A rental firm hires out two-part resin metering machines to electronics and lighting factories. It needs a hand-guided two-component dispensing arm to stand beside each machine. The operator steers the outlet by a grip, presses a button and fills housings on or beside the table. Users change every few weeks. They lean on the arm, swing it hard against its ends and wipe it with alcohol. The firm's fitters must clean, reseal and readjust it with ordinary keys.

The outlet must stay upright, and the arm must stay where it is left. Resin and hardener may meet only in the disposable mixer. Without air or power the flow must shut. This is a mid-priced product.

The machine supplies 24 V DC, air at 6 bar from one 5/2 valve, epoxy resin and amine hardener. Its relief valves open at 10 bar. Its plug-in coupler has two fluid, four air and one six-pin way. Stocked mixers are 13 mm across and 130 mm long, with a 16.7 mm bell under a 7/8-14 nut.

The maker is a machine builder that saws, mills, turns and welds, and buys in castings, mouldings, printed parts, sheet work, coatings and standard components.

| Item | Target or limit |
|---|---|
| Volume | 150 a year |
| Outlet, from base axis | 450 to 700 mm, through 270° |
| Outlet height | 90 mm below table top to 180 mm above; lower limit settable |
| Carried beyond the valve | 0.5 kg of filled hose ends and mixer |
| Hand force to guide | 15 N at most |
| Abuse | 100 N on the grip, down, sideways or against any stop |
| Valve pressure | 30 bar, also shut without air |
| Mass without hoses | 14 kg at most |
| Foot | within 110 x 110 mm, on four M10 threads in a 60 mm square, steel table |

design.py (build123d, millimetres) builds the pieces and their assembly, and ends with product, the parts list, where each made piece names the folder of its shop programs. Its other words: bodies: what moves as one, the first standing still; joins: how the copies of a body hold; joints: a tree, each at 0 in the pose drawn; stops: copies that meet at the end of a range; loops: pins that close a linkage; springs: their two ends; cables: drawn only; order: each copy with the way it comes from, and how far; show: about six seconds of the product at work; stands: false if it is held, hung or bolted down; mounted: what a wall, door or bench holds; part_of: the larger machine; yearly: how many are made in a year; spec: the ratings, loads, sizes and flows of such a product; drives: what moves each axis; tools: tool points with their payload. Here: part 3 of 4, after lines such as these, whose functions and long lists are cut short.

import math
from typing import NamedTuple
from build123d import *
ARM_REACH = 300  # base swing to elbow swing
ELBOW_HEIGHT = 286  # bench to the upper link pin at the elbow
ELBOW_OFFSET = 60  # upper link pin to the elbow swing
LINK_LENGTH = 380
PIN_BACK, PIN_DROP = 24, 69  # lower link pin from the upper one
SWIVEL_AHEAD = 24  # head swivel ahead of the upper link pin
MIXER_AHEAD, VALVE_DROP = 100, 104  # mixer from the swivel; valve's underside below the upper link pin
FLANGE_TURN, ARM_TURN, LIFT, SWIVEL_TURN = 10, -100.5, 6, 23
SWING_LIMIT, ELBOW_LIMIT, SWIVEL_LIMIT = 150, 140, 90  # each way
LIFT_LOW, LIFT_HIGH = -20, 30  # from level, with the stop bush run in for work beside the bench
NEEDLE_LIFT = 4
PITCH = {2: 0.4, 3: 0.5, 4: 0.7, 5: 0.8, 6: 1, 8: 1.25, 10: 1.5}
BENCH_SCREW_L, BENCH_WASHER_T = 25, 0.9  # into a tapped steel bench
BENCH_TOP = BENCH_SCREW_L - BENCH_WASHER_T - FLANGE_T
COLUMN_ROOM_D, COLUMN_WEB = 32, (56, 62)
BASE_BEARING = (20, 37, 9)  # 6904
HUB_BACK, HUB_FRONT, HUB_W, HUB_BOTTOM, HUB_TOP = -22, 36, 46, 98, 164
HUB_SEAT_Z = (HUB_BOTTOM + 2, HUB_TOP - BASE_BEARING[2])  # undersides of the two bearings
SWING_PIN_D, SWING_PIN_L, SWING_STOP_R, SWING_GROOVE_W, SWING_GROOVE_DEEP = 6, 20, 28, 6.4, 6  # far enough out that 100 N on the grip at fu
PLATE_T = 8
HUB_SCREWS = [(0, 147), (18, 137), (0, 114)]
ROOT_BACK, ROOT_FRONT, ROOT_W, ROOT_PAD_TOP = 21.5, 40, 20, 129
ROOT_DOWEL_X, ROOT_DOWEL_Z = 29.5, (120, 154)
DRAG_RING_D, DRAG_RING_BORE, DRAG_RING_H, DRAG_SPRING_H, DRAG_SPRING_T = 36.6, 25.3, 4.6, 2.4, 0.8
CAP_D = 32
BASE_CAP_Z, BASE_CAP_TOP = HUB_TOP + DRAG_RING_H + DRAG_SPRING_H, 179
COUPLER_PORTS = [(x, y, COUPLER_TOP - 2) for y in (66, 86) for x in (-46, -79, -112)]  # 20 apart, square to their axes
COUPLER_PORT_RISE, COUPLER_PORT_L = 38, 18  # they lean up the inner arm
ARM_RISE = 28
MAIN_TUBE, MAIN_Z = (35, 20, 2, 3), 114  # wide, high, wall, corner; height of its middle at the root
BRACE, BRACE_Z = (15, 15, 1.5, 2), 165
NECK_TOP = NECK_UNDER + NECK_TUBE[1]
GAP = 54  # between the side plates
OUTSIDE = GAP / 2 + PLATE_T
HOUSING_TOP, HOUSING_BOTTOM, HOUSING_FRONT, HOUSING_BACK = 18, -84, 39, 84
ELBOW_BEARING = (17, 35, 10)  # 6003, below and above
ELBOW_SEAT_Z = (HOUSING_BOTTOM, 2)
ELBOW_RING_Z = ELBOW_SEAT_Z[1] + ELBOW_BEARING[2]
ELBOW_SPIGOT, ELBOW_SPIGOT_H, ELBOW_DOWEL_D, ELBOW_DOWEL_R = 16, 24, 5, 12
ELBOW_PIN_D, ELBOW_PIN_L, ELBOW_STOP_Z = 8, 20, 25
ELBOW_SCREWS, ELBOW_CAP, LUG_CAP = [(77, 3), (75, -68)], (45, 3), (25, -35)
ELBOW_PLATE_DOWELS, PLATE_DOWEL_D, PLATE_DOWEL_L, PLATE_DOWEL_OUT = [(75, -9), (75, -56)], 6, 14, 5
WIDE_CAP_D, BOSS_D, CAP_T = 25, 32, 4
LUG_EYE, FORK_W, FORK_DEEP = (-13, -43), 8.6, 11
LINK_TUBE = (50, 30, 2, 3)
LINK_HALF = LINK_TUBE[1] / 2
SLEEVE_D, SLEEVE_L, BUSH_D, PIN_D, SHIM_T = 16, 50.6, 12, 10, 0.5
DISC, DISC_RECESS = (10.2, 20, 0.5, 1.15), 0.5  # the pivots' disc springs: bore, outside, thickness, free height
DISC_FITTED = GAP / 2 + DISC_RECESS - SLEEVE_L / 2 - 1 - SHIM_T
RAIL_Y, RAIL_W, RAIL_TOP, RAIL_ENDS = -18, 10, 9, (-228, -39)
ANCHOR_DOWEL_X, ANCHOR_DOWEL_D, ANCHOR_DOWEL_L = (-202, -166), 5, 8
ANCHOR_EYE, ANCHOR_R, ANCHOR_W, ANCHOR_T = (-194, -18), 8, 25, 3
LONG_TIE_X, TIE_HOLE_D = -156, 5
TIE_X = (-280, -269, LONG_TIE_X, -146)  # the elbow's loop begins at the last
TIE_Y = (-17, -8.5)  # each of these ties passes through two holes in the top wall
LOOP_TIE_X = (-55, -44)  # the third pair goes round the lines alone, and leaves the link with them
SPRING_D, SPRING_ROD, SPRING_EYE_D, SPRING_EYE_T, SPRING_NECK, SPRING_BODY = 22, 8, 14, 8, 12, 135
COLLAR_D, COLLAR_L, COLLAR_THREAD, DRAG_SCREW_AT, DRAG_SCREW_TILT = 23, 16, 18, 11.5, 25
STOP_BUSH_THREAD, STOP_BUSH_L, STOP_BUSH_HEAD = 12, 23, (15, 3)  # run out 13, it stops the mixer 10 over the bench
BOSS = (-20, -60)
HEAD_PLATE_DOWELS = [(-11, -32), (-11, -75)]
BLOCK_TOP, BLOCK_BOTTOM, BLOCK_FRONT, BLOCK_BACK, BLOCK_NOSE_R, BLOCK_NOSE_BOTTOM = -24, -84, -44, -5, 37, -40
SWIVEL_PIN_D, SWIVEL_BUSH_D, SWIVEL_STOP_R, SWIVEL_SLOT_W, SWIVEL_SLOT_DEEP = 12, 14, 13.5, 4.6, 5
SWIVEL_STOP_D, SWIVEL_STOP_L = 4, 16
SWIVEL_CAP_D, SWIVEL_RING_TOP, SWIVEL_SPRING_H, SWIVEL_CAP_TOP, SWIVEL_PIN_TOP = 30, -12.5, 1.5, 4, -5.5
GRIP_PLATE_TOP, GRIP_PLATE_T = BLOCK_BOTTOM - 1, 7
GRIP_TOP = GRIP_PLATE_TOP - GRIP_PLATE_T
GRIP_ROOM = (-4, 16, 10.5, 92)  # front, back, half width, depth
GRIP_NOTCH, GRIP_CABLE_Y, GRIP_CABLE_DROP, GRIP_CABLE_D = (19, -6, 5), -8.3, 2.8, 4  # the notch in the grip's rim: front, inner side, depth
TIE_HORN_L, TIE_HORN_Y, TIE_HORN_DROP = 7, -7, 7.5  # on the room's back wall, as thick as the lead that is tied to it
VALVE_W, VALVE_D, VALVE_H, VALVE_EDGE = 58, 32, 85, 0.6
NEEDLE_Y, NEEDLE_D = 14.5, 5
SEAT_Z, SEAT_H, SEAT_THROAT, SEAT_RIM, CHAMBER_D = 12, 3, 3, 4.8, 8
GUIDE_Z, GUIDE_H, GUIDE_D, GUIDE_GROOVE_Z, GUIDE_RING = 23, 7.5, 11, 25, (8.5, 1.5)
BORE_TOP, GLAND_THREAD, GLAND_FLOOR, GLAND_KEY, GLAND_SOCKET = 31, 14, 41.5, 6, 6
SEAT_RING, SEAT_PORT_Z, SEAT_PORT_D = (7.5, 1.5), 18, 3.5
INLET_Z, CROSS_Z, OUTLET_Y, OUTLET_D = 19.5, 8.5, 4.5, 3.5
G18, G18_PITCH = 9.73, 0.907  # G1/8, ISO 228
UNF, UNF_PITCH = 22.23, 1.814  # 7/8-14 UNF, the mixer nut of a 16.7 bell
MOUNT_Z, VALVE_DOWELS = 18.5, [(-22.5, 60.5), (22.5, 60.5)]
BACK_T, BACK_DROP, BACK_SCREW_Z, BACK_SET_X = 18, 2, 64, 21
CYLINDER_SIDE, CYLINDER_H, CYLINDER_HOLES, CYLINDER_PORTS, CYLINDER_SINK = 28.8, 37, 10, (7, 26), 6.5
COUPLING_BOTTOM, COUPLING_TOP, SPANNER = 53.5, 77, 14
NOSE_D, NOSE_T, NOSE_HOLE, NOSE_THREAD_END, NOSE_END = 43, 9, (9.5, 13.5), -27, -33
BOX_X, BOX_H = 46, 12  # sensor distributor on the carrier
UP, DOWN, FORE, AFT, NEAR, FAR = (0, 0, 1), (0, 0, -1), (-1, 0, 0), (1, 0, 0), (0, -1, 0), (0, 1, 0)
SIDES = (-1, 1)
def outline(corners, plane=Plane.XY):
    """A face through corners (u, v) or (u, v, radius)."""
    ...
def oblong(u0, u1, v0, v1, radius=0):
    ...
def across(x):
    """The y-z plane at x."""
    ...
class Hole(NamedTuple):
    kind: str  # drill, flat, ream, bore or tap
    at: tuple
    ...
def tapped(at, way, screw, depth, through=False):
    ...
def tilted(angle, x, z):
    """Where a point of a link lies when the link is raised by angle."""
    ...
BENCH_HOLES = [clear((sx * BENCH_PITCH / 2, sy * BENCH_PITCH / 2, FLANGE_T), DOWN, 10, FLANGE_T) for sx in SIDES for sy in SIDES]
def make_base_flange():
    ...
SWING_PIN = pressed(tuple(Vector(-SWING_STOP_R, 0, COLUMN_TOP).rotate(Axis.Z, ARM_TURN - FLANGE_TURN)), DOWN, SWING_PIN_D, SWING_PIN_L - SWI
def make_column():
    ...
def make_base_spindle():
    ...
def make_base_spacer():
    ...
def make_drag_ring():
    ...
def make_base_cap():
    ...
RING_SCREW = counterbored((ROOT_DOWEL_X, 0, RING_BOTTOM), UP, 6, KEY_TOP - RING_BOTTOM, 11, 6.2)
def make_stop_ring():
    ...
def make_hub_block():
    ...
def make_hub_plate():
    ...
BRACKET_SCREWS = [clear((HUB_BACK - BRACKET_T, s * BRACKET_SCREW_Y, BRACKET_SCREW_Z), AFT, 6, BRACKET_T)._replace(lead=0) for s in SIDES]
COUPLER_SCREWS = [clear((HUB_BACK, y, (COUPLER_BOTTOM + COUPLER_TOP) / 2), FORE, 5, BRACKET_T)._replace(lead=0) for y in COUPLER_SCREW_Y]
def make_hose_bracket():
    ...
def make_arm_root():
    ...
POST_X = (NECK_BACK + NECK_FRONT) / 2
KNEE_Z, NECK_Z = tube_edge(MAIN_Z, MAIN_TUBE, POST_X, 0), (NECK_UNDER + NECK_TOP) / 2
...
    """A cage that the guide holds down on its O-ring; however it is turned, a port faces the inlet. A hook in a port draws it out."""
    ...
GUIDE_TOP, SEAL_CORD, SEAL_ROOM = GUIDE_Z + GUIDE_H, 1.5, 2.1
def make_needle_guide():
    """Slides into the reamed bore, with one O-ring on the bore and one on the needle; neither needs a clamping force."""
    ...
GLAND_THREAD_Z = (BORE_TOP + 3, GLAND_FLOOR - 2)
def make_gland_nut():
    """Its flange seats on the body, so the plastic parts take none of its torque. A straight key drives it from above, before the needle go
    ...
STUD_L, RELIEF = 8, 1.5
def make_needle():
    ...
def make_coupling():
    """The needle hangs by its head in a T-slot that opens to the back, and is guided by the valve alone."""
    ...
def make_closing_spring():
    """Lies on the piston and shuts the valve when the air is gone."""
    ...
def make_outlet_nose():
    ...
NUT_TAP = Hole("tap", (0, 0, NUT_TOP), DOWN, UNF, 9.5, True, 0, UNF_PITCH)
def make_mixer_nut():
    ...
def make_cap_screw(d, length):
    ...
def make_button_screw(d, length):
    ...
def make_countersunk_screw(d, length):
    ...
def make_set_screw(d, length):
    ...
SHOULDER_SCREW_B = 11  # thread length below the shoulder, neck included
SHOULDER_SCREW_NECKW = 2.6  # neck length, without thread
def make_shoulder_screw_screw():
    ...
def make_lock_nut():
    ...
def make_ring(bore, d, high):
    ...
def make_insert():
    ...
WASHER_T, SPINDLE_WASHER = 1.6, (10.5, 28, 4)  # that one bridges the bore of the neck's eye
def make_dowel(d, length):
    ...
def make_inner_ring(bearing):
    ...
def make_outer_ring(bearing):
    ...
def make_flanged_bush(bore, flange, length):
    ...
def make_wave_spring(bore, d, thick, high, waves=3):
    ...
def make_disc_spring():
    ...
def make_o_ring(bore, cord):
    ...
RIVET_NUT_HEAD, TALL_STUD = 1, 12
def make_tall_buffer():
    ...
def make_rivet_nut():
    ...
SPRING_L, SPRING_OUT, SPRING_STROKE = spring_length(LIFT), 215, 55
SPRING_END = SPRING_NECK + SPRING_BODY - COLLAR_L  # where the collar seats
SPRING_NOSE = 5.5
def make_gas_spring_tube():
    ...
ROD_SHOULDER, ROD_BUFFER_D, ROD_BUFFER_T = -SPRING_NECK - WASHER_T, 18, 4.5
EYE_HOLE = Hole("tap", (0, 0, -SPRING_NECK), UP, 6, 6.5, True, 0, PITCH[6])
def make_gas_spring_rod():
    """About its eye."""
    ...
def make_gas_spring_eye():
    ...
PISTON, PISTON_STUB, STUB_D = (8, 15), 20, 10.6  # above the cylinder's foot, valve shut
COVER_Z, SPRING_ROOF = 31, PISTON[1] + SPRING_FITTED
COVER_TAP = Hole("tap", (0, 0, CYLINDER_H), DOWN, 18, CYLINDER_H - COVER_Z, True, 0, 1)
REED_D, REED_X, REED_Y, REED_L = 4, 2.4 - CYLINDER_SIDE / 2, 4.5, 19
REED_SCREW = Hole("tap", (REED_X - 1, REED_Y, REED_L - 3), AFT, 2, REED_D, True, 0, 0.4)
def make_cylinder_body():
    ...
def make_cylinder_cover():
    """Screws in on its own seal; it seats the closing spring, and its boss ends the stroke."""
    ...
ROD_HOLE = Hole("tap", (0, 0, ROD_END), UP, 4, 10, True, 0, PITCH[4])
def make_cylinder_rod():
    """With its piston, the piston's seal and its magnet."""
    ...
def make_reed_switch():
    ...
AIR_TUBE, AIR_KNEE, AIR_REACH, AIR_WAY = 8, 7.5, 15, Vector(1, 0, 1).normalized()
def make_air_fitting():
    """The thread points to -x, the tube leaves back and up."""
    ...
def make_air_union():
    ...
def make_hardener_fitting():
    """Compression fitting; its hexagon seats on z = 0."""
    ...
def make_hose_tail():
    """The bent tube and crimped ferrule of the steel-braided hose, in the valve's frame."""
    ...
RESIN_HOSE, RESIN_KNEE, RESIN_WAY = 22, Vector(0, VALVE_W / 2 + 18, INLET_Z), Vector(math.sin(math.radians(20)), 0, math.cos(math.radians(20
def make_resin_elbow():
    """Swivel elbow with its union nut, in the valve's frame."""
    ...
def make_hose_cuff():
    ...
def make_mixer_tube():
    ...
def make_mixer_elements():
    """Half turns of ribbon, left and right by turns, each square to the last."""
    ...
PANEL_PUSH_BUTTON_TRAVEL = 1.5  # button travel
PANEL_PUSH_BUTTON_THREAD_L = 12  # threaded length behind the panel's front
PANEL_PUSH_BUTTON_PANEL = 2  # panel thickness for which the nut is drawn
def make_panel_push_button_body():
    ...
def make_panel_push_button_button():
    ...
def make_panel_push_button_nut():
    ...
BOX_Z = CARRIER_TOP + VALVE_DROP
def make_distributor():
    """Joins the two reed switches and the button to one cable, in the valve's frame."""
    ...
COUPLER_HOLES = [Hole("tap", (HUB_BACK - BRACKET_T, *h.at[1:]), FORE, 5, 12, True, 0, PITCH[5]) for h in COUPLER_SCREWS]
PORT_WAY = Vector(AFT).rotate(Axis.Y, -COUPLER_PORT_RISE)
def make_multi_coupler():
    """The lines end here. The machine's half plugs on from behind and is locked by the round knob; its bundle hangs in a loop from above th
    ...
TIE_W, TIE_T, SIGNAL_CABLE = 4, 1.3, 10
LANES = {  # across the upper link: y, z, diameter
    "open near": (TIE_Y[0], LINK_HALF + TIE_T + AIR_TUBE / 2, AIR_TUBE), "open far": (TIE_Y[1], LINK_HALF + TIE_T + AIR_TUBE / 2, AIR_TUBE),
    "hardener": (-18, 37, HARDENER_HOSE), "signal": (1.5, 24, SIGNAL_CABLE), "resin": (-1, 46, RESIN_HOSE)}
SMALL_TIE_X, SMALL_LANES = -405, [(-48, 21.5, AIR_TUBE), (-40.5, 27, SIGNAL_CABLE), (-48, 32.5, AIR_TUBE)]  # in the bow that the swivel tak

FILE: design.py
def taut(lanes, grow):
    """The face inside a strap drawn tight round these lines, which are listed counterclockwise."""
    circles = [(Vector(y, z), d / 2 + grow) for y, z, d in lanes]
    leaves = [(b - a).normalized().rotate(Axis.Z, -math.degrees(math.acos((r - s) / (b - a).length))) for (a, r), (b, s) in zip(circles, circles[1:] + circles[:1])]
    arcs = [Edge.make_tangent_arc(a + leaves[k - 1] * r, leaves[k - 1].rotate(Axis.Z, 90), a + leaves[k] * r) for k, (a, r) in enumerate(circles)]
    return Face(Wire([edge for k, arc in enumerate(arcs) for edge in (Edge.make_line(arcs[k - 1] @ 1, arc @ 0), arc)])).moved(across(0).location)


def tie_loop(lanes, wide=TIE_W, thick=TIE_T):
    extrude(taut(lanes, thick), wide / 2, both=True)
    extrude(taut(lanes, 0), wide, both=True, mode=Mode.SUBTRACT)


def make_loop_tie():
    """Bundles the lines and is fast to no link. It passes through the braid of the resin hose's sleeve, and is left easy, so that the other lines slide in it."""
    with BuildPart() as tie:
        tie_loop([LANES[name] for name in ("open near", "open far", "signal", "resin", "hardener", "shut far")])
        with Locations(Location((0, -17.6, 48.6), (-40, 0, 0))):
            Box(TIE_W + 3, 4.5, 6)
    return tie.part


def make_cable_tie(long=False):
    with BuildPart() as tie:
        add(make_loop_tie())
        under, half = LINK_HALF - LINK_TUBE[2], TIE_T / 2
        extrude(outline(oblong(TIE_Y[0] - half, TIE_Y[1] + half, under - TIE_T, LINK_HALF + half), across(0)), TIE_W / 2, both=True)
        extrude(outline(oblong(TIE_Y[0] + half, TIE_Y[1] - half, under, LINK_HALF + 2 * TIE_T), across(0)), TIE_W, both=True, mode=Mode.SUBTRACT)
        if long:  # down the link's side, under the anchor's foot and up through the rail
            y, z = -LINK_TUBE[0] / 2, ANCHOR_UNDER
            extrude(outline([(-22.9, 30), (y - TIE_T, LINK_HALF + 3), (y - TIE_T, z - TIE_T, 2), (RAIL_Y + half, z - TIE_T, 2), (RAIL_Y + half, under), (RAIL_Y - half, under), (RAIL_Y - half, z, 0.7),
                             (y, z, 0.7), (y, LINK_HALF + 2.5), (-22.2, 24)], across(0)), TIE_W / 2, both=True)
    return tie.part


def make_small_tie():
    with BuildPart() as tie:
        tie_loop(SMALL_LANES)
        with Locations((0, SMALL_LANES[0][0] - AIR_TUBE / 2 - TIE_T - 1, SMALL_LANES[1][1])):
            Box(TIE_W + 2, 3.5, 5)
    return tie.part


STOP_TIE = Vector(GRIP_ROOM[1] - TIE_HORN_L / 2, TIE_HORN_Y, GRIP_TOP - TIE_HORN_DROP + GRIP_CABLE_D)

def make_stop_tie():
    """Draws the button's lead down on the horn inside the grip, and takes any pull"""
    with BuildPart() as tie:
        tie_loop([(0, 0, GRIP_CABLE_D), (0, -GRIP_CABLE_D, GRIP_CABLE_D)], 2.5, 1)
        with Locations((0, GRIP_CABLE_D / 2 + 2, -GRIP_CABLE_D / 2)):
            Box(3.5, 3, 3.5)
    return tie.part


# ================================================================ frames of the links
BASE = Pos(0, 0, BENCH_TOP) * Rot(0, 0, FLANGE_TURN)
ARM = Pos(0, 0, BENCH_TOP) * Rot(0, 0, ARM_TURN)
SPINDLE = ARM * Pos(ARM_REACH, 0, ELBOW_HEIGHT)
ELBOW = Pos(SPINDLE.position - Vector(ELBOW_OFFSET, 0, 0))
UPPER = ELBOW * Rot(0, LIFT, 0)
LOWER = ELBOW * Pos(PIN_BACK, 0, -PIN_DROP) * Rot(0, LIFT, 0)
HEAD = Pos((UPPER * Pos(-LINK_LENGTH, 0, 0)).position)
SWIVEL = HEAD * Pos(-SWIVEL_AHEAD, 0, 0) * Rot(0, 0, SWIVEL_TURN)
VALVE = SWIVEL * Pos(-MIXER_AHEAD, 0, -VALVE_DROP)
SPRING = ELBOW * Pos(LUG_EYE[0], 0, LUG_EYE[1]) * Rot(0, math.degrees(math.atan2(*(a - b for a, b in zip(tilted(LIFT, *ANCHOR_EYE), LUG_EYE)))), 0)
SPRING_COLLAR = SPRING * Pos(0, 0, SPRING_END) * Rot(0, 0, -90 - DRAG_SCREW_TILT)
NEEDLES, COUPLING_TURN = [VALVE * Pos(0, s * NEEDLE_Y, 0) for s in SIDES], Rot(0, 0, -105)
PIVOTS = [frame * Pos(x, 0, 0) for x in (0, -LINK_LENGTH) for frame in (UPPER, LOWER)]  # elbow upper, elbow lower, head upper, head lower
UNION, UNION_WAY = Vector(-329, -33, 31), Vector(1, 0.42, 0.03).normalized()
BOW_TIES = [Pos(203, 82, 319) * Rot(0, 0, 141) * Rot(0, -4, 0), Pos(93, 160, 317) * Rot(0, 0, 169) * Rot(0, 24, 0)]  # two loop ties in the bow behind the elbow, in the inner arm's frame


def facing(at, way):
    """A place whose z points along way."""
    return Location(Plane(at, z_dir=way))


def on(hole, lift=0):
    """The place of a screw or washer that stands lift above a hole's mouth."""
    return facing(Vector(hole.at) - Vector(hole.way) * lift, -Vector(hole.way))


def outward(points, y):
    """Places on both sides of the arm that face away from it."""
    return [facing((x, s * y, z), (0, s, 0)) for s in SIDES for x, z in points]


if __name__ == "__main__":
    washer, drag_ring, drag_spring = make_ring(6.4, 12, WASHER_T), make_drag_ring(), make_wave_spring(DRAG_RING_BORE, CAP_D, DRAG_SPRING_T, DRAG_SPRING_H)
    button_6x20, cap_6x16, dowel_5x16 = make_button_screw(6, 20), make_cap_screw(6, 16), make_dowel(5, 16)
    hub_plate, tie, plate_dowel = make_hub_plate(), make_cable_tie(), make_dowel(PLATE_DOWEL_D, PLATE_DOWEL_L)

    def many(piece, frame, places):
        return [frame * place * piece for place in places]

    def at_pivots(piece, y):
        return [pivot * place * piece for pivot in PIVOTS for place in outward([(0, 0)], y)]

    def twice(piece, place=Location()):
        return [frame * place * piece for frame in NEEDLES]

    assembly = Compound(children=[
        BASE * make_base_flange(),  # Base flange-1
        BASE * make_column(),  # Column-1
        *many(make_ring(10.5, 18, BENCH_WASHER_T), BASE, [on(h) for h in BENCH_HOLES]),  # Bench washer
        *many(make_cap_screw(10, BENCH_SCREW_L), BASE, [on(h, BENCH_WASHER_T) for h in BENCH_HOLES]),  # Bench screw
        BASE * make_base_spindle(),  # Base spindle-1
        BASE * facing((0, 0, COLUMN_WEB[0]), DOWN) * make_cap_screw(10, 25),  # Base spindle screw-1
        BASE * on(SWING_PIN, -SWING_PIN.depth) * make_dowel(SWING_PIN_D, SWING_PIN_L),  # Swing stop pin-1
        *many(make_inner_ring(BASE_BEARING), BASE, [Pos(0, 0, z) for z in HUB_SEAT_Z]),  # Base bearing inner ring
        *many(make_outer_ring(BASE_BEARING), ARM, [Pos(0, 0, z) for z in HUB_SEAT_Z]),  # Base bearing outer ring
        BASE * make_base_spacer(),  # Base spacer-1
        BASE * Pos(0, 0, HUB_TOP) * drag_ring,  # Drag ring-1
        BASE * Pos(0, 0, HUB_TOP + DRAG_RING_H) * drag_spring,  # Drag wave spring-1
        BASE * make_base_cap(),  # Base cap-1
        BASE * Pos(0, 0, BASE_CAP_TOP) * make_cap_screw(6, 30),  # Base cap screw-1
        ARM * make_stop_ring(),  # Stop ring-1
        ARM * on(RING_SCREW[0], -RING_SCREW[0].depth) * cap_6x16,  # Ring screw-1
        ARM * make_hub_block(),  # Hub block-1
        *many(hub_plate, ARM, [Pos(0, s * (HUB_W + PLATE_T) / 2, 0) for s in SIDES]),  # Hub plate
        *many(washer, ARM, outward(HUB_SCREWS, HUB_W / 2 + PLATE_T)),  # Hub washer
        *many(button_6x20, ARM, outward(HUB_SCREWS, HUB_W / 2 + PLATE_T + WASHER_T)),  # Hub screw
        *many(make_dowel(6, 45), ARM, [facing((ROOT_DOWEL_X, -22.5, z), FAR) for z in ROOT_DOWEL_Z]),  # Root dowel
        ARM * make_hose_bracket(),  # Hose bracket-1
        *many(cap_6x16, ARM, [on(h) for h in BRACKET_SCREWS]),  # Bracket screw
        ARM * make_multi_coupler(),  # Multi coupler-1
        *many(make_cap_screw(5, 16), ARM, [on(h) for h in COUPLER_SCREWS]),  # Coupler screw
        ARM * make_arm_root(),  # Arm root-1
        ARM * Pos(ROOT_FRONT, 0, MAIN_Z) * Rot(0, -ARM_RISE, 0) * make_main_tube(),  # Main tube-1
        ARM * Pos(ROOT_FRONT, 0, BRACE_Z) * Rot(0, -ARM_RISE, 0) * make_brace(),  # Brace-1
        ARM * Pos(POST_X, 0, KNEE_Z) * Rot(0, -90, 0) * make_neck_post(),  # Neck post-1
        ARM * Pos(POST_X, 0, NECK_Z) * make_neck_arm(),  # Neck arm-1
        ARM * make_neck_eye(),  # Neck eye-1
        SPINDLE * make_elbow_spindle(),  # Elbow spindle-1
        *many(make_dowel(ELBOW_DOWEL_D, 14), SPINDLE, [on(h, -h.depth) for h in ELBOW_SPINDLE_PINS[:2]]),  # Spindle dowel
        SPINDLE * on(ELBOW_SPINDLE_PINS[2], -ELBOW_SPINDLE_PINS[2].depth) * make_dowel(ELBOW_PIN_D, ELBOW_PIN_L),  # Elbow stop pin-1
        ARM * Pos(ARM_REACH, 0, NECK_TOP) * make_ring(*SPINDLE_WASHER),  # Spindle washer-1
        ARM * Pos(ARM_REACH, 0, NECK_TOP + SPINDLE_WASHER[2]) * make_button_screw(10, 20),  # Elbow spindle screw-1
        SPINDLE * Pos(0, 0, ELBOW_RING_Z) * drag_ring,  # Drag ring-2
        SPINDLE * Pos(0, 0, ELBOW_RING_Z + DRAG_RING_H) * make_wave_spring(DRAG_RING_BORE, CAP_D, DRAG_SPRING_T, DRAG_SPRING_H, waves=4),  # Elbow wave spring-1
        SPINDLE * Pos(0, 0, ELBOW_SEAT_Z[0]) * make_inner_ring(ELBOW_BEARING),  # Elbow bearing inner ring-1
        ELBOW * Pos(ELBOW_OFFSET, 0, ELBOW_SEAT_Z[0]) * make_outer_ring(ELBOW_BEARING),  # Elbow bearing outer ring-1
        SPINDLE * Pos(0, 0, ELBOW_SEAT_Z[1]) * make_inner_ring(ELBOW_BEARING),  # Top bearing inner ring-1
        ELBOW * Pos(ELBOW_OFFSET, 0, ELBOW_SEAT_Z[1]) * make_outer_ring(ELBOW_BEARING),  # Top bearing outer ring-1
        SPINDLE * make_elbow_spacer(),  # Elbow spacer-1
        SPINDLE * Pos(0, 0, HOUSING_BOTTOM) * make_elbow_cap(),  # Elbow cap-1
        SPINDLE * facing((0, 0, HOUSING_BOTTOM - ELBOW_CAP_T), DOWN) * make_countersunk_screw(8, 20),  # Elbow cap screw-1
        ELBOW * make_elbow_housing(),  # Elbow housing-1
        ELBOW * Pos(0, -(GAP + PLATE_T) / 2, 0) * make_left_elbow_plate(),  # Left elbow plate-1
        ELBOW * Pos(0, (GAP + PLATE_T) / 2, 0) * make_right_elbow_plate(),  # Right elbow plate-1
        *many(plate_dowel, ELBOW, outward(ELBOW_PLATE_DOWELS, GAP / 2 + PLATE_DOWEL_OUT - PLATE_DOWEL_L)),  # Elbow dowel
        *many(washer, ELBOW, outward(ELBOW_SCREWS, OUTSIDE)),  # Elbow washer
        *many(button_6x20, ELBOW, outward(ELBOW_SCREWS, OUTSIDE + WASHER_T)),  # Elbow screw
        *many(make_wide_cap(), ELBOW, outward([ELBOW_CAP, LUG_CAP], OUTSIDE)),  # Wide cap
        *many(make_button_screw(8, 20), ELBOW, outward([ELBOW_CAP, LUG_CAP], OUTSIDE + CAP_T)),  # Wide cap screw
        ELBOW * make_spring_lug(),  # Spring lug-1
        ELBOW * on(ADJUSTER[0], -ADJUSTER[0].depth) * make_cap_screw(5, 55),  # Balance screw-1
        ELBOW * on(LUG_HOLES[0], -EYE_SHOULDER) * make_shoulder_screw_screw(),  # Eye screw-1
        UPPER * make_upper_link(),  # Upper link-1
        LOWER * make_lower_link(),  # Lower link-1
        *many(make_link_sleeve(), Location(), [pivot * Rot(90, 0, 0) for pivot in PIVOTS]),  # Link sleeve
        *many(make_link_pin(), Location(), [pivot * Rot(90, 0, 0) for pivot in PIVOTS]),  # Link pin
        *at_pivots(make_flanged_bush(PIN_D, 18, 12), SLEEVE_L / 2),  # Link bush
        *at_pivots(make_ring(PIN_D + 0.1, 16, SHIM_T), SLEEVE_L / 2 + 1),  # Thrust washer
        *at_pivots(facing((0, 0, 0), DOWN) * make_disc_spring(), GAP / 2 + DISC_RECESS + (DISC[3] - DISC_FITTED) / 2),  # Disc spring
        *at_pivots(washer, OUTSIDE),  # Pivot washer
        *at_pivots(make_button_screw(6, 12), OUTSIDE + WASHER_T),  # Pivot screw
        LOWER * on(TALL_BUFFER_HOLE) * make_rivet_nut(),  # Rivet nut-1
        LOWER * on(TALL_BUFFER_HOLE, RIVET_NUT_HEAD) * make_tall_buffer(),  # Tall buffer-1
        UPPER * make_anchor_rail(),  # Anchor rail-1
        *many(washer, UPPER, [on(h) for h in (*UNDER_HOLES[2:], CROSS_HOLE, *ANCHOR_SCREWS)]),  # Rail washer
        *many(make_cap_screw(6, 12), UPPER, [on(h, WASHER_T) for h in (*UNDER_HOLES[2:], CROSS_HOLE)]),  # Rail screw
        UPPER * make_spring_anchor(),  # Spring anchor-1
        UPPER * on(ANCHOR_SCREWS[0], WASHER_T) * cap_6x16,  # Anchor screw-1
        UPPER * on(ANCHOR_SCREWS[1], WASHER_T) * make_button_screw(6, 16),  # Anchor rear screw-1
        *many(make_dowel(ANCHOR_DOWEL_D, ANCHOR_DOWEL_L), UPPER, [facing(h.at, UP) for h in ANCHOR_DOWELS]),  # Anchor dowel
        UPPER * on(ANCHOR_PIN, -ANCHOR_PIN.depth) * make_dowel(8, ANCHOR_PIN.depth),  # Anchor pin-1
        SPRING * make_gas_spring_tube(),  # Gas spring tube-1
        SPRING * Pos(0, 0, SPRING_L) * make_gas_spring_rod(),  # Gas spring rod-1
        SPRING * Pos(0, 0, SPRING_L) * make_gas_spring_eye(),  # Gas spring eye-1
        SPRING * Pos(0, 0, SPRING_L + ROD_SHOULDER) * make_ring(6.4, ROD_BUFFER_D, WASHER_T),  # Rod washer-1
        SPRING * Pos(0, 0, SPRING_L + ROD_SHOULDER - ROD_BUFFER_T) * make_ring(SPRING_ROD - 0.1, ROD_BUFFER_D, ROD_BUFFER_T),  # Rod buffer-1
        SPRING_COLLAR * make_spring_collar(),  # Spring collar-1
        SPRING_COLLAR * on(DRAG_SCREW, STOP_BUSH_THREAD / 2 + 10 - COLLAR_FLAT) * make_set_screw(5, 10),  # Drag screw-1
        SPRING_COLLAR * on(DRAG_SCREW) * make_lock_nut(),  # Drag nut-1
        SPRING_COLLAR * Pos(0, 0, COLLAR_L) * make_stop_bush(),  # Stop bush-1
        *many(tie, UPPER, [Pos(x, 0, 0) for x in TIE_X if x != LONG_TIE_X]),  # Cable tie
        UPPER * Pos(LONG_TIE_X, 0, 0) * make_cable_tie(long=True),  # Long tie-1
        *many(make_loop_tie(), Location(), [*(UPPER * Pos(x, 0, 0) for x in LOOP_TIE_X), *(ARM * place for place in BOW_TIES)]),  # Loop tie
        UPPER * Pos(SMALL_TIE_X, 0, 0) * make_small_tie(),  # Small tie-1
        UPPER * Location(Plane(UNION, UNION_WAY.cross(Vector(UP)), UNION_WAY)) * make_air_union(),  # Air union-1
        HEAD * Pos(0, -(GAP + PLATE_T) / 2, 0) * make_left_head_plate(),  # Left head plate-1
        HEAD * Pos(0, (GAP + PLATE_T) / 2, 0) * make_right_head_plate(),  # Right head plate-1
        HEAD * make_swivel_block(),  # Swivel block-1
        *many(plate_dowel, HEAD, outward(HEAD_PLATE_DOWELS, GAP / 2 + PLATE_DOWEL_OUT - PLATE_DOWEL_L)),  # Head dowel
        *many(make_head_boss(), HEAD, outward([BOSS], OUTSIDE)),  # Head boss
        *many(make_button_screw(8, 25), HEAD, outward([BOSS], OUTSIDE + CAP_T)),  # Boss screw
        *many(make_flanged_bush(SWIVEL_PIN_D, 20, 12), HEAD, [Pos(-SWIVEL_AHEAD, 0, BLOCK_TOP - 1.5), facing((-SWIVEL_AHEAD, 0, BLOCK_BOTTOM), DOWN)]),  # Swivel bush
        HEAD * on(SWIVEL_STOP, -SWIVEL_STOP.depth) * make_dowel(SWIVEL_STOP_D, SWIVEL_STOP_L),  # Swivel stop pin-1
        SWIVEL * make_swivel_pin(),  # Swivel pin-1
        SWIVEL * make_swivel_ring(),  # Swivel ring-1
        SWIVEL * Pos(0, 0, SWIVEL_RING_TOP) * make_wave_spring(13, 24, 0.3, SWIVEL_SPRING_H),  # Swivel wave spring-1
        SWIVEL * make_swivel_cap(),  # Swivel cap-1
        SWIVEL * Pos(0, 0, SWIVEL_SCREW_Z) * cap_6x16,  # Swivel cap screw-1
        SWIVEL * make_grip_plate(),  # Grip plate-1
        SWIVEL * make_grip(),  # Grip-1
        *many(make_insert(), SWIVEL, [on(h) for h in GRIP_INSERTS]),  # Grip insert
        *many(make_countersunk_screw(4, 16), SWIVEL, [on(h) for h in GRIP_SCREWS]),  # Grip screw
        SWIVEL * on(BUTTON_HOLE) * make_panel_push_button_body(),  # Shot button body-1
        SWIVEL * on(BUTTON_HOLE) * make_panel_push_button_button(),  # Shot button-1
        SWIVEL * on(BUTTON_HOLE, PANEL_PUSH_BUTTON_PANEL - BUTTON_PANEL) * make_panel_push_button_nut(),  # Shot button nut-1
        SWIVEL * Pos(STOP_TIE) * make_stop_tie(),  # Stop tie-1
        SWIVEL * make_carrier(),  # Carrier-1
        *many(cap_6x16, SWIVEL, [on(h) for h in CARRIER_SCREWS]),  # Carrier screw
        SWIVEL * on(CARRIER_DOWEL, -GRIP_PLATE_T) * dowel_5x16,  # Carrier dowel-1
        VALVE * facing((BACK_FACE + BACK_T - 8, 0, BACK_SCREW_Z), AFT) * dowel_5x16,  # Carrier dowel-2
        VALVE * make_back_plate(),  # Back plate-1
        *many(make_cap_screw(6, 25), VALVE, [on(h, -h.depth) for h, _ in BACK_SCREWS]),  # Back plate screw
        *many(make_dowel(4, 14), VALVE, [facing((BACK_FACE - 3, y, z), AFT) for y, z in VALVE_DOWELS]),  # Valve dowel
        VALVE * on(BACK_SET, -0.5) * make_set_screw(4, 4),  # Dowel set screw-1
        VALVE * make_valve_body(),  # Valve body-1
        VALVE * on(MOUNT_SCREW[0], -MOUNT_SCREW[0].depth) * make_cap_screw(5, 35),  # Valve screw-1
        *many(make_set_screw(5, 5), VALVE, [on(h, -0.3) for h in PLUG_HOLES]),  # Passage plug
        *twice(make_valve_seat()),  # Valve seat
        *twice(make_o_ring(*SEAT_RING), Pos(0, 0, SEAT_Z + O_RING_DEEP / 2)),  # Seat seal
        *twice(make_needle_guide()),  # Needle guide
        *twice(make_o_ring(*GUIDE_RING), Pos(0, 0, GUIDE_GROOVE_Z + SEAL_ROOM / 2)),  # Guide seal
        *twice(make_o_ring(NEEDLE_D, SEAL_CORD), Pos(0, 0, GUIDE_TOP - SEAL_ROOM / 2)),  # Needle seal
        *twice(make_gland_nut(), Rot(0, 0, 30)),  # Gland nut
        *twice(make_needle()),  # Needle
        *twice(make_coupling(), COUPLING_TURN),  # Coupling
        *twice(make_cylinder_body(), Pos(0, 0, VALVE_H)),  # Air cylinder body
        *twice(make_cylinder_rod(), Pos(0, 0, VALVE_H)),  # Air cylinder rod
        *twice(make_cylinder_cover(), Pos(0, 0, VALVE_H)),  # Air cylinder cover
        *twice(make_closing_spring(), Pos(0, 0, VALVE_H + PISTON[1])),  # Closing spring
        *twice(make_reed_switch(), Pos(0, 0, VALVE_H)),  # Reed switch
        *twice(make_set_screw(2, 3), Pos(0, 0, VALVE_H) * on(REED_SCREW)),  # Reed screw
        *many(make_cap_screw(3, 35), VALVE, [Pos(x, y, VALVE_H + CYLINDER_H - CYLINDER_SINK) for x, y in CYLINDER_SCREWS]),  # Cylinder screw
        *many(make_air_fitting(), VALVE, [Pos(CYLINDER_SIDE / 2, s * NEEDLE_Y, VALVE_H + z) for s in SIDES for z in CYLINDER_PORTS]),  # Air fitting
        VALVE * make_distributor(),  # Sensor distributor-1
        *many(make_cap_screw(3, 16), VALVE, [Pos(BOX_X, s * BOX_SCREW_Y, BOX_Z + BOX_H - 3) for s in SIDES]),  # Distributor screw
        VALVE * on(INLET_HOLES[0]) * make_hardener_fitting(),  # Hardener fitting-1
        VALVE * make_hose_tail(),  # Hose tail-1
        VALVE * make_resin_elbow(),  # Resin elbow-1
        VALVE * facing(RESIN_KNEE, RESIN_WAY) * make_hose_cuff(),  # Hose cuff-1
        VALVE * make_outlet_nose(),  # Outlet nose-1
        *many(make_o_ring(*O_RING), VALVE, [Pos(0, s * OUTLET_Y, -O_RING_DEEP / 2) for s in SIDES]),  # Outlet seal
        *many(make_dowel(3, 10), VALVE, [Pos(x, y, -5) for x, y in NOSE_DOWELS]),  # Nose dowel
        *many(make_button_screw(4, 16), VALVE, [facing((x, y, -NOSE_T), DOWN) for x, y in NOSE_SCREWS]),  # Nose screw
        VALVE * make_mixer_tube(),  # Mixer tube-1
        VALVE * make_mixer_elements(),  # Mixer elements-1
        VALVE * Rot(0, 0, 22.5) * make_mixer_nut(),  # Mixer nut-1
    ])

# ================================================================ product
RED, BLUE, BLACK, STEEL = "#ee1020 paint", "#0b52bd paint", "#141414 plastic", "stainless steel"
S235, S355, C45, TURNING, ALUMINIUM, STAINLESS = "mild steel S235", "structural steel S355", "steel C45", "free-cutting steel 11SMnPb30", "aluminium 6061-T6", "stainless steel 303"
ELBOW_FOLD = 180 + ARM_TURN  # how far the elbow stands from straight


def copies(name, *numbers):
    return [f"{name}-{n}" for n in numbers]


def ones(*names):
    return [f"{name}-1" for name in names]


def upto(name, count):
    return copies(name, *range(1, count + 1))


def spot(frame, *point):
    return [round(v, 3) for v in (frame * Pos(*point)).position]


def heading(frame, way):
    return [round(v, 5) for v in (frame * Pos(way)).position - frame.position]


def made(name, material, finish, threads=()):
    return {name: {"folder": name.lower().replace(" ", "_"), "material": material, "finish": finish, **({"threads": list(threads)} if threads else {})}}


def standard(size, *names, finish=STEEL):
    return {name: {"bought": size, "finish": finish} for name in names}


def unit(name, sold_as, material, finish, grams, **more):
    return {name: {"bought": sold_as, "material": material, "finish": finish, "grams": grams, **more}}


def hardened_pin(name, d, length):
    return unit(name, f"hardened dowel pin {d} m6 x {length}, steel, ISO 8734", "hardened steel, 60 HRC", "ground steel", round(0.00617 * d * d * length, 1))


def male(d, pitch, start, end):
    return {"male": True, "d": d, "pitch": pitch, "from": start, "to": end}


def taps(holes):
    return [hole.thread() for hole in holes if hole.kind == "tap"]


# Filled to order for 17.7 N m with the links level and the lines full; it follows the weight within 0.3 N m. Before the valve comes off, the arm is raised to its top stop.
GAS_SPRING = f"gas spring with eyes 8/22, stroke {SPRING_STROKE}, length {SPRING_OUT}, 340 N +-5 %, progression 1.3, nose M18x1"
CYLINDER = f"compact air cylinder 16 x {NEEDLE_LIFT}, double-acting, magnet piston, screwed cover with a spring seat, inside thread M4, ports M5"
BUTTON = "panel push button 12 mm, momentary, flush, 4 N, 2 A"
MIXER = "disposable static mixer 13 mm, 12 helical elements, 16.7 bell"
HARDENER_END = "hose end for steel-braided PTFE hose DN4: bent 6 mm tube in a G1/8 compression fitting with captive face seal, 100 bar"
RESIN_END = "hose end for sleeved PTFE hose DN6: G1/8 swivel elbow with captive face seal and cuff, 100 bar"
PIECES = {
    **made("Base flange", S235, RED), **made("Column", S355, RED), **made("Base spindle", C45, "blackened steel"), **made("Base spacer", TURNING, "blackened steel"),
    **made("Drag ring", "phenolic laminate", BLACK), **made("Base cap", STAINLESS, STEEL), **made("Stop ring", S355, RED), **made("Hub block", ALUMINIUM, BLUE),

    **made("Hub plate", ALUMINIUM, BLUE), **made("Hose bracket", ALUMINIUM, BLUE), **made("Arm root", S235, RED), **made("Main tube", S355, RED), **made("Brace", S355, RED),
    **made("Neck post", S355, RED), **made("Neck arm", S355, RED), **made("Neck eye", S355, RED), **made("Elbow spindle", C45, "nickel"), **made("Elbow spacer", TURNING, "blackened steel"),
    **made("Elbow cap", STAINLESS, STEEL), **made("Elbow housing", ALUMINIUM, BLUE), **made("Left elbow plate", ALUMINIUM, BLUE), **made("Right elbow plate", ALUMINIUM, BLUE), **made("Wide cap", STAINLESS, STEEL),
    **made("Spring lug", ALUMINIUM, BLUE), **made("Upper link", S355, RED), **made("Lower link", S355, RED), **made("Link sleeve", S235, RED),
    **made("Link pin", STAINLESS, STEEL), **made("Anchor rail", ALUMINIUM, "aluminium"), **made("Spring anchor", S235, "blackened steel"), **made("Spring collar", ALUMINIUM, BLUE, taps([COLLAR_TAP, STOP_BUSH_TAP, DRAG_SCREW])),
    **made("Stop bush", TURNING, "blackened steel", [male(STOP_BUSH_THREAD, 1, (0, 0, -STOP_BUSH_L), (0, 0, -STOP_BUSH_RELIEF))]),
    **made("Left head plate", ALUMINIUM, BLUE), **made("Right head plate", ALUMINIUM, BLUE), **made("Swivel block", ALUMINIUM, BLUE), **made("Head boss", STAINLESS, STEEL), **made("Swivel pin", STAINLESS, STEEL),
    **made("Swivel ring", "phenolic laminate", BLACK), **made("Swivel cap", ALUMINIUM, "#1a1a1a paint"), **made("Grip plate", S235, "nickel"), **made("Grip", "PA12", "white plastic"),
    **made("Carrier", ALUMINIUM, BLUE), **made("Back plate", ALUMINIUM, "aluminium"), **made("Valve body", STAINLESS, STEEL, taps(VALVE_HOLES)),
    **made("Valve seat", "acetal (POM)", "white plastic"), **made("Needle guide", "PTFE", "white plastic"),
    **made("Gland nut", STAINLESS, STEEL, [male(GLAND_THREAD, 1, (0, 0, GLAND_THREAD_Z[0]), (0, 0, GLAND_THREAD_Z[1]))]),
    **made("Needle", "stainless steel 420", STEEL), **made("Coupling", STAINLESS, STEEL, [male(4, PITCH[4], (0, 0, COUPLING_TOP + STUD_L), (0, 0, COUPLING_TOP + RELIEF))]), **made("Closing spring", "spring steel", "bright steel"),
    **made("Outlet nose", STAINLESS, STEEL, [male(UNF, UNF_PITCH, (0, 0, NOSE_THREAD_END), (0, 0, -NOSE_T - 3))]), **made("Mixer nut", STAINLESS, STEEL, [NUT_TAP.thread()]),
    "Bench screw": {"bought": "ISO4762 M10x25", "finish": STEEL, "hosted": True},
    **unit("Bench washer", "serrated lock washer DIN 6798 J, 10.5 x 18 x 0.9", "spring steel", "zinc steel", 1.1),
    **unit("Spindle washer", "hardened clamping washer DIN 6340 M10, 28 x 4, 350 HV", "steel C45", "zinc steel", 16.6), **standard("ISO4762 M10x25", "Base spindle screw"),
    **standard("ISO4762 M6x30", "Base cap screw"), **standard("ISO4762 M6x25", "Back plate screw"), **standard("ISO4762 M6x12", "Rail screw"),
    **standard("ISO4762 M6x16", "Ring screw", "Bracket screw", "Anchor screw", "Swivel cap screw", "Carrier screw"),
    **standard("ISO4762 M5x55", "Balance screw"), **standard("ISO4762 M5x35", "Valve screw", finish="blackened steel"), **standard("ISO4762 M5x16", "Coupler screw"),
    **standard("ISO4762 M3x35", "Cylinder screw"), **standard("ISO4762 M3x16", "Distributor screw"),
    **standard("ISO7380 M8x25", "Boss screw"), **standard("ISO7380 M8x20", "Wide cap screw"), **standard("ISO7380 M10x20", "Elbow spindle screw", finish="zinc steel"), **standard("ISO7380 M6x20", "Hub screw", "Elbow screw"),
    **standard("ISO7380 M6x16", "Anchor rear screw"), **standard("ISO7380 M6x12", "Pivot screw"), **standard("ISO7380 M4x16", "Nose screw"),
    **standard("ISO10642 M8x20", "Elbow cap screw"), **standard("ISO10642 M4x16", "Grip screw"), **standard("ISO4032 M5", "Drag nut"),
    **unit("Passage plug", "sealing set screw M5 x 5, A4, black, thread coated with sealant, 100 bar", "stainless steel 316", "blackened steel", 0.5, threads=[male(5, PITCH[5], (0, 0, 0), (0, 0, -5))]),
    **standard("ISO4026 M4x4", "Dowel set screw", finish="blackened steel"), **standard("ISO4026 M2x3", "Reed screw"),
    **standard("ISO7089 M6", "Hub washer", "Elbow washer", "Pivot washer", "Rail washer"), **standard("INSERT M4x8", "Grip insert", finish="brass"),
    **standard("ISO2338 8x20", "Anchor pin"), **standard("ISO2338 6x45", "Root dowel"), **standard("ISO2338 5x16", "Carrier dowel"), **standard("ISO2338 5x8", "Anchor dowel"),
    **standard("ISO2338 6x14", "Elbow dowel", "Head dowel"), **standard("ISO2338 4x14", "Valve dowel"), **standard("ISO2338 5x14", "Spindle dowel"), **standard("ISO2338 3x10", "Nose dowel"),
    **hardened_pin("Swing stop pin", SWING_PIN_D, SWING_PIN_L), **hardened_pin("Elbow stop pin", ELBOW_PIN_D, ELBOW_PIN_L), **hardened_pin("Swivel stop pin", SWIVEL_STOP_D, SWIVEL_STOP_L),
    **standard("BEARING 6003", "Elbow bearing inner ring", "Elbow bearing outer ring", "Top bearing inner ring", "Top bearing outer ring"),
    "Needle seal": {"bought": "ORING 5x1.5", "material": "rubber EPDM", "finish": "black rubber"},
    "Guide seal": {"bought": "ORING 8.5x1.5", "material": "rubber EPDM", "finish": "black rubber"},
    "Seat seal": {"bought": "ORING 7.5x1.5", "material": "rubber EPDM", "finish": "black rubber"},
    "Outlet seal": {"bought": "ORING 4x1.5", "material": "rubber EPDM", "finish": "black rubber"},
    **unit("Base bearing inner ring", "sealed ball bearing 6904-2RS, 20 x 37 x 9", "bearing steel 100Cr6", STEEL, 12),
    **unit("Base bearing outer ring", "sealed ball bearing 6904-2RS, 20 x 37 x 9", "bearing steel 100Cr6", STEEL, 25),
    **unit("Thrust washer", "shim ring 10 x 16 x 0.5, steel, DIN 988", "spring steel", STEEL, 0.5),
    **unit("Disc spring", "disc spring DIN 2093 C, 20 x 10.2 x 0.5, 254 N", "spring steel 51CrV4", "bright steel", 0.91, flexible=True),
    **unit("Link bush", "flanged composite bush 10 x 12 x 12, flange 18", "mild steel strip with sintered bronze and PTFE lining", "tin-plated steel", 4.2),
    **unit("Swivel bush", "flanged composite bush 12 x 14 x 12, flange 20", "mild steel strip with sintered bronze and PTFE lining", "tin-plated steel", 5),
    **unit("Drag wave spring", "nested wave spring 25 x 32, two turns of 0.4, free height 3.8, 180 N at 2.4", "spring steel", "bright steel", 1.9, flexible=True),
    **unit("Elbow wave spring", "nested wave spring 25 x 32, two turns of 0.4, four waves, free height 3.55, 365 N at 2.4", "spring steel", "bright steel", 1.9, flexible=True),  # holds the fold against the lines' loop
    **unit("Swivel wave spring", "wave spring washer 13 x 24 x 0.3, free height 2.3, 120 N at 1.5", "spring steel", "bright steel", 0.8, flexible=True),
    **unit("Eye screw", "shoulder screw 8 x 16, M6, ISO 7379, 12.9", "alloy steel 12.9", "zinc steel", 13.5, threads=[male(6, 1, (0, 0, -SHOULDER_SCREW_NECKW), (0, 0, -SHOULDER_SCREW_B))]),
    **unit("Drag screw", "set screw M5 x 10 with nylon tip", "stainless steel 304", STEEL, 1.1, threads=[male(5, PITCH[5], (0, 0, 0), (0, 0, -9))]),
    **unit("Tall buffer", "polyurethane buffer 15 x 21, 90 Shore A, stud M4 x 12", "TPU", "black rubber", 5, threads=[male(4, PITCH[4], (0, 0, 0), (0, 0, -TALL_STUD))]),
    **unit("Rivet nut", "blind rivet nut M4, flat head, sheet 0.5-3, steel", "zinc steel", "zinc steel", 1.4, threads=[tapped((0, 0, -5.5), DOWN, 4, 4.5).thread()]),
    **unit("Rod buffer", "polyurethane buffer ring 8 x 18 x 4.5, 95 Shore A", "TPU", "black rubber", 1.1),
    **unit("Rod washer", "large washer ISO 7093 M6, 18 x 1.6", S235, "blackened steel", 2.8),
    **unit("Gas spring tube", GAS_SPRING, S235, "black paint", 135, threads=[male(COLLAR_THREAD, 1, (0, 0, SPRING_END), (0, 0, SPRING_END + SPRING_NOSE))]),
    **unit("Gas spring rod", GAS_SPRING, C45, "chrome", 55, threads=[male(EYE_HOLE.d, EYE_HOLE.pitch, (0, 0, EYE_HOLE.d - SPRING_NECK), EYE_HOLE.at)]),
    **unit("Gas spring eye", "eye M6 for a gas spring, bore 8.1", S235, "blackened steel", 9, threads=[EYE_HOLE.thread()]),
    **unit("Air cylinder body", CYLINDER, "aluminium", "aluminium", 53, threads=[Hole("tap", (CYLINDER_SIDE / 2, 0, z), FORE, 5, 4.5, pitch=PITCH[5]).thread() for z in CYLINDER_PORTS] + [COVER_TAP.thread()]),
    **unit("Air cylinder cover", CYLINDER, "aluminium", "aluminium", 5, threads=[male(COVER_TAP.d, COVER_TAP.pitch, (0, 0, COVER_Z), COVER_TAP.at)]),
    **unit("Air cylinder rod", CYLINDER, "stainless steel", STEEL, 13, threads=[ROD_HOLE.thread()]),
    **unit("Reed switch", "reed switch for a cylinder groove, clamped by its own screw, 24 V DC 40 mA", "PBT-GF30", BLACK, 1, threads=[REED_SCREW._replace(depth=2.9).thread()]),
    **unit("Air fitting", "push-in fitting M5, 8 mm tube, 45 degrees, swivelling, 10 bar", "PBT-GF30", "white plastic", 6, threads=[male(5, PITCH[5], (0, 0, 0), (-4, 0, 0))]),
    **unit("Air union", "push-in union with flow control, 8 mm tube, 10 bar", "PBT-GF30", "white plastic", 7),
    **unit("Sensor distributor", "passive sensor distributor, 3 ways, keyed plugs, 24 V DC 2 A", "PBT-GF30", "white plastic", 12),
    **unit("Shot button body", BUTTON, "stainless steel 304", STEEL, 5, threads=[male(12, 0.75, (0, 0, 0), (0, 0, -PANEL_PUSH_BUTTON_THREAD_L))]), **unit("Shot button", BUTTON, "stainless steel 304", STEEL, 0.8),
    **unit("Shot button nut", BUTTON, "nickel brass", "nickel", 1.1, threads=[Hole("tap", (0, 0, -PANEL_PUSH_BUTTON_PANEL), DOWN, 12, 3, pitch=0.75).thread()]),
    **unit("Hardener fitting", HARDENER_END, "stainless steel 316", STEEL, 32, threads=[male(G18, G18_PITCH, (0, 0, 0), (0, 0, -7))]), **unit("Hose tail", HARDENER_END, "stainless steel 316", STEEL, 30),
    **unit("Resin elbow", RESIN_END, "stainless steel 316", STEEL, 55, threads=[male(G18, G18_PITCH, (0, VALVE_W / 2, INLET_Z), (0, VALVE_W / 2 - 7, INLET_Z))]), **unit("Hose cuff", RESIN_END, "PA6", "#202124 plastic", 12),
    **unit("Mixer tube", MIXER, "PP", "clear blue plastic", 7), **unit("Mixer elements", MIXER, "acetal (POM)", "#86aee8 plastic", 2),
    **unit("Multi coupler", "multi-coupler, fixed half: 2 fluid, 4 air and 1 keyed 6-pin signal way", "PA6-GF30", "#17191d plastic", 220, threads=taps(COUPLER_HOLES)),
    **unit("Cable tie", "cable tie 4 x 200, nylon, 180 N", "PA6", BLACK, 1.2, flexible=True), **unit("Small tie", "cable tie 4 x 100, nylon, 180 N", "PA6", BLACK, 0.6, flexible=True),
    **unit("Stop tie", "cable tie 2.5 x 100, nylon, 80 N", "PA6", BLACK, 0.2, flexible=True),
    **unit("Long tie", "cable tie 4 x 300, nylon, 180 N", "PA6", BLACK, 1.8, flexible=True), **unit("Loop tie", "cable tie 4 x 200, nylon, 180 N", "PA6", BLACK, 1.2, flexible=True),
}

BODIES = {
    "pedestal": [],
    "inner arm": [*ones("Hub block", "Stop ring", "Ring screw", "Hose bracket", "Multi coupler", "Arm root", "Main tube", "Brace", "Neck post", "Neck arm", "Neck eye", "Elbow spindle", "Elbow stop pin",
                        "Spindle washer", "Elbow spindle screw", "Elbow spacer", "Elbow cap", "Elbow cap screw", "Elbow bearing inner ring", "Top bearing inner ring"), "Drag ring-2", "Elbow wave spring-1", *upto("Hub washer", 6), *upto("Hub screw", 6),
                  *(c for name in ("Base bearing outer ring", "Hub plate", "Root dowel", "Bracket screw", "Coupler screw", "Spindle dowel") for c in upto(name, 2)), *copies("Loop tie", 3, 4)],
    "elbow": [*ones("Elbow housing", "Left elbow plate", "Right elbow plate", "Spring lug", "Balance screw", "Eye screw", "Elbow bearing outer ring", "Top bearing outer ring"),
              *upto("Link pin", 2),
              *(c for name in ("Elbow dowel", "Elbow washer", "Elbow screw", "Wide cap", "Wide cap screw", "Thrust washer", "Disc spring", "Pivot washer", "Pivot screw") for c in upto(name, 4))],
    "upper link": [*ones("Upper link", "Anchor rail", "Spring anchor", "Anchor screw", "Anchor rear screw", "Anchor pin", "Long tie", "Small tie", "Air union"), *copies("Link sleeve", 1, 3), *copies("Link bush", 1, 2, 5, 6),
                   *upto("Anchor dowel", 2), *upto("Rail washer", 5), *upto("Rail screw", 3), *upto("Cable tie", 3), *upto("Loop tie", 2)],
    "lower link": [*ones("Lower link", "Rivet nut", "Tall buffer"), *copies("Link sleeve", 2, 4), *copies("Link bush", 3, 4, 7, 8)],
    "spring tube": ones("Gas spring tube", "Spring collar", "Drag screw", "Drag nut"),
    "spring rod": ones("Gas spring rod", "Gas spring eye", "Rod washer", "Rod buffer"),
    "stop bush": ones("Stop bush"),
    "head": [*ones("Swivel block", "Left head plate", "Right head plate", "Swivel stop pin"), *copies("Link pin", 3, 4), *upto("Head dowel", 4), *(c for name in ("Head boss", "Boss screw", "Swivel bush") for c in upto(name, 2)),
             *(c for name in ("Thrust washer", "Disc spring", "Pivot washer", "Pivot screw") for c in copies(name, 5, 6, 7, 8))],
    "valve": [*ones("Valve body", "Swivel pin", "Swivel ring", "Swivel wave spring", "Swivel cap", "Swivel cap screw", "Grip plate", "Grip", "Shot button body", "Shot button nut", "Stop tie", "Carrier", "Back plate", "Dowel set screw", "Valve screw",
                    "Sensor distributor", "Hardener fitting", "Hose tail", "Resin elbow", "Hose cuff", "Outlet nose", "Mixer tube", "Mixer elements", "Mixer nut"), *upto("Cylinder screw", 8), *upto("Air fitting", 4),
              *(c for name in ("Grip insert", "Grip screw", "Carrier screw", "Carrier dowel", "Back plate screw", "Valve dowel", "Passage plug", "Valve seat", "Seat seal", "Needle guide", "Guide seal", "Needle seal", "Gland nut",
                               "Air cylinder body", "Air cylinder cover", "Closing spring", "Reed switch", "Reed screw", "Distributor screw", "Outlet seal", "Nose dowel", "Nose screw") for c in upto(name, 2))],
    "hardener needle": ones("Needle", "Coupling", "Air cylinder rod"),
    "resin needle": ["Needle-2", "Coupling-2", "Air cylinder rod-2"],
    "button": ones("Shot button"),
}

# Screws and couplings are set in medium thread locker, all but the balance and drag screws; it isn't listed as a join
JOINS = [
    *([*ones(a, b), "weld"] for a, b in (("Column", "Base flange"), ("Main tube", "Arm root"), ("Brace", "Arm root"), ("Main tube", "Neck post"), ("Brace", "Neck post"),
                                         ("Neck post", "Neck arm"), ("Neck arm", "Neck eye"))),  # MIG; at flush faces the tube is bevelled by hand and the bead dressed
    *([f"Link sleeve-{k}", "Upper link-1" if k % 2 else "Lower link-1", "weld"] for k in (1, 2, 3, 4)),  # TIG, ground flush
    *([f"Link bush-{k + 1}", f"Link sleeve-{k // 2 + 1}", "press"] for k in range(8)),
    *([a, b, "press"] for a, b in (ones("Base spindle", "Column"), ones("Swing stop pin", "Column"), ones("Elbow stop pin", "Elbow spindle"),
                                   ones("Anchor pin", "Spring anchor"), ones("Swivel stop pin", "Swivel block"), ones("Swivel pin", "Grip plate"))),
    *([f"{name}-{k}", f"{seat}-1", "press"] for k in (1, 2) for name, seat in (
        ("Base bearing outer ring", "Hub block"), ("Base bearing inner ring", "Base spindle"), ("Root dowel", "Arm root"), ("Spindle dowel", "Elbow spindle"), ("Anchor dowel", "Spring anchor"),
        ("Swivel bush", "Swivel block"), ("Grip insert", "Grip"), ("Carrier dowel", "Carrier"), ("Valve dowel", "Back plate"), ("Nose dowel", "Outlet nose"))),
    *([dowel, f"{seat}-1", "press"] for name, seat in (("Elbow dowel", "Elbow housing"), ("Head dowel", "Swivel block")) for dowel in upto(name, 4)),
    *([*ones(f"{name} bearing {ring} ring", seat), "press"] for name in ("Elbow", "Top") for ring, seat in (("inner", "Elbow spindle"), ("outer", "Elbow housing"))),
    [*ones("Hose tail", "Hardener fitting"), "crimp"], [*ones("Hose cuff", "Resin elbow"), "crimp"],  # the tail is gripped by a cutting ring and comes off with its nut
    [*ones("Rivet nut", "Lower link"), "crimp"], [*ones("Rod buffer", "Gas spring rod"), "press"],
    *([tie, "Upper link-1", "tie"] for tie in (*upto("Cable tie", 3), "Long tie-1")), [*ones("Stop tie", "Grip"), "tie"],
]

JOINTS = [
    {"name": "swing", "type": "hinge", "on": "pedestal", "moves": "inner arm", "at": spot(BASE, 0, 0, HUB_BOTTOM), "axis": UP, "range": [-SWING_LIMIT, SWING_LIMIT], "holds_by": ["Drag ring-1", "Base bearing outer ring-2"]},
    {"name": "elbow", "type": "hinge", "on": "inner arm", "moves": "elbow", "at": spot(SPINDLE, 0, 0, 0), "axis": UP, "range": [ELBOW_FOLD - ELBOW_LIMIT, ELBOW_FOLD + ELBOW_LIMIT], "holds_by": ["Drag ring-2", "Top bearing outer ring-1"]},
    # The gas spring carries the weight. What it doesn't match is held by its seal, 0.7 N m, and by eight thrust washers that disc springs press on the bushes' flanges, 0.9 N m.
    {"name": "lift", "type": "hinge", "on": "elbow", "moves": "upper link", "at": spot(UPPER, 0, 0, 0), "axis": FAR, "range": [LIFT_LOW - LIFT, LIFT_HIGH - LIFT], "holds_by": ["Thrust washer-1", "Link bush-1"]},
    {"name": "lower link", "type": "hinge", "on": "elbow", "moves": "lower link", "at": spot(LOWER, 0, 0, 0), "axis": FAR},
    {"name": "head", "type": "hinge", "on": "upper link", "moves": "head", "at": spot(HEAD, 0, 0, 0), "axis": FAR},
    {"name": "spring eye", "type": "hinge", "on": "elbow", "moves": "spring tube", "at": spot(SPRING, 0, 0, 0), "axis": FAR},
    {"name": "spring stroke", "type": "slide", "on": "spring tube", "moves": "spring rod", "at": spot(SPRING, 0, 0, SPRING_END), "axis": heading(SPRING, UP)},
    {"name": "swivel", "type": "hinge", "on": "head", "moves": "valve", "at": spot(SWIVEL, 0, 0, BLOCK_TOP), "axis": UP, "range": [-SWIVEL_LIMIT - SWIVEL_TURN, SWIVEL_LIMIT - SWIVEL_TURN], "holds_by": ["Swivel ring-1", "Swivel block-1"]},
    *({"name": name, "type": "slide", "on": "valve", "moves": name, "at": spot(frame, 0, 0, VALVE_H), "axis": UP, "range": [0, NEEDLE_LIFT]} for name, frame in zip(("hardener needle", "resin needle"), NEEDLES)),
    {"name": "button", "type": "slide", "on": "valve", "moves": "button", "at": spot(SWIVEL, *BUTTON_HOLE.at), "axis": heading(SWIVEL, NEAR), "range": [0, PANEL_PUSH_BUTTON_TRAVEL]},
    {"name": "depth stop", "type": "screw", "on": "spring tube", "moves": "stop bush", "at": spot(SPRING_COLLAR, 0, 0, COLLAR_L), "axis": heading(SPRING, UP), "pitch": STOP_BUSH_TAP.pitch,
     "range": [0, 360 * (STOP_BUSH_L + 1) / STOP_BUSH_TAP.pitch], "after": {"lift": LIFT_HIGH - LIFT}, "comes_out": True, "holds_by": ["Drag screw-1", "Stop bush-1"]},
]

STOPS = [
    *({"joint": joint["name"], "at": end, "between": ones(*pair)} for joint, pair in ((JOINTS[0], ("Stop ring", "Swing stop pin")), (JOINTS[1], ("Elbow housing", "Elbow stop pin")), (JOINTS[7], ("Grip plate", "Swivel stop pin"))) for end in joint["range"]),
    {"joint": "lift", "at": LIFT_LOW - LIFT, "between": ones("Stop bush", "Rod buffer")},
    {"joint": "lift", "at": LIFT_HIGH - LIFT, "between": ones("Upper link", "Tall buffer")},
    *(stop for k, name in ((1, "hardener needle"), (2, "resin needle")) for stop in (
        {"joint": name, "at": 0, "between": [f"Needle-{k}", f"Valve seat-{k}"]}, {"joint": name, "at": NEEDLE_LIFT, "between": [f"Air cylinder rod-{k}", f"Air cylinder cover-{k}"]})),
]

CARRIED_BY = {"valve": VALVE, "head": HEAD, "upper link": UPPER, "elbow": ELBOW, "inner arm": ARM}
BLACK_HOSE, ORANGE_HOSE, SLEEVING = "#1b1c1f plastic", "#ff7a0a plastic", "black rubber"
PASS_X, PASS_WAY = 44, (1, -0.05, 0.2)  # where the thin lines lie, untied, beside the neck's eye
PASS_LANES = {"open far": (-25.5, 36.5), "signal": (-25.5, 47), "shut near": (-23, 57), "open near": (-33.5, 40.5), "shut far": (-34, 49.5), "hardener": (-32, 58)}  # y, z; in the order of the coupler's ports


def cable(d, finish, *stations):
    """Stations are (body, point, way), in that body's frame."""
    return {"d": d, "finish": finish, "through": [[body, spot(CARRIED_BY[body], *point), heading(CARRIED_BY[body], Vector(way).normalized())] for body, point, way in stations]}


def from_cylinder(s, port):
    return "valve", Vector(CYLINDER_SIDE / 2 + AIR_KNEE, s * NEEDLE_Y, VALVE_H + CYLINDER_PORTS[port]) + AIR_WAY * (AIR_REACH - 3), AIR_WAY


def through_ties(lane):
    return [("upper link", (x, *LANES[lane][:2]), AFT) for x in (TIE_X[0], TIE_X[-1])]


def elbow_loop(lane, passing, way):
    """From the link's middle ties to the coupler nothing holds the lines."""
    y, z, _ = LANES[lane]
    return [("upper link", (LOOP_TIE_X[-1], y, z), AFT), ("elbow", (PASS_X, *passing), way), *(("inner arm", spot(place, 0, y, z), heading(place, AFT)) for place in BOW_TIES)]


def to_coupler(lane):
    port = COUPLER_PORTS[list(PASS_LANES).index(lane)]
    return [*elbow_loop(lane, PASS_LANES[lane], PASS_WAY), ("inner arm", Vector(port) + PORT_WAY * COUPLER_PORT_L, -PORT_WAY)]


def reed_lead(s):
    y, over = s * NEEDLE_Y + REED_Y, VALVE_H + CYLINDER_H + 8
    return cable(2.5, "#b9bcc0 plastic", ("valve", (REED_X, y, VALVE_H + REED_L), UP), ("valve", (REED_X, y, over - 10), UP), ("valve", (REED_X + 11, 0.85 * y, over), (1, -0.2 * s, 0)),
                 ("valve", (21, 2.5 * s, over - 11), (0.4, 0, -1)), ("valve", (25, 2.5 * s, BOX_Z + 18), DOWN), ("valve", (BOX_X - 9, 2.5 * s, BOX_Z + 6), AFT))


def through_small_tie(k):
    return "upper link", (SMALL_TIE_X, *SMALL_LANES[k][:2]), AFT


# Supplies, all from the dosing machine through the multi coupler; the arm carries no board, and the stop button is the machine's.
#   24 V DC, 0.1 A: shot button and two reed switches, each to a PLC input, by the distributor and one sleeved 6-core cable.
#   Air, 6 bar: a 5/2 solenoid valve in the machine opens and shuts both cylinders, through four 8 mm tubes. Without air the springs shut the needles.
#   Resin and hardener: from the metering pumps, through a DN6 hose, 10 across in its loose sleeve, and a steel-braided DN4 hose.
#   The pumps start once both reed switches report open needles, and stop before these shut, so no pressure is stored for the next shot.
#   The machine's pressure switches stop them at 8 bar and its relief valves open at 10, which the mixer bears even when blocked; 30 bar is the valve's own rating.
GRIP_IN = Vector(MIXER_AHEAD, 0, VALVE_DROP)  # from the swivel's frame to the valve's
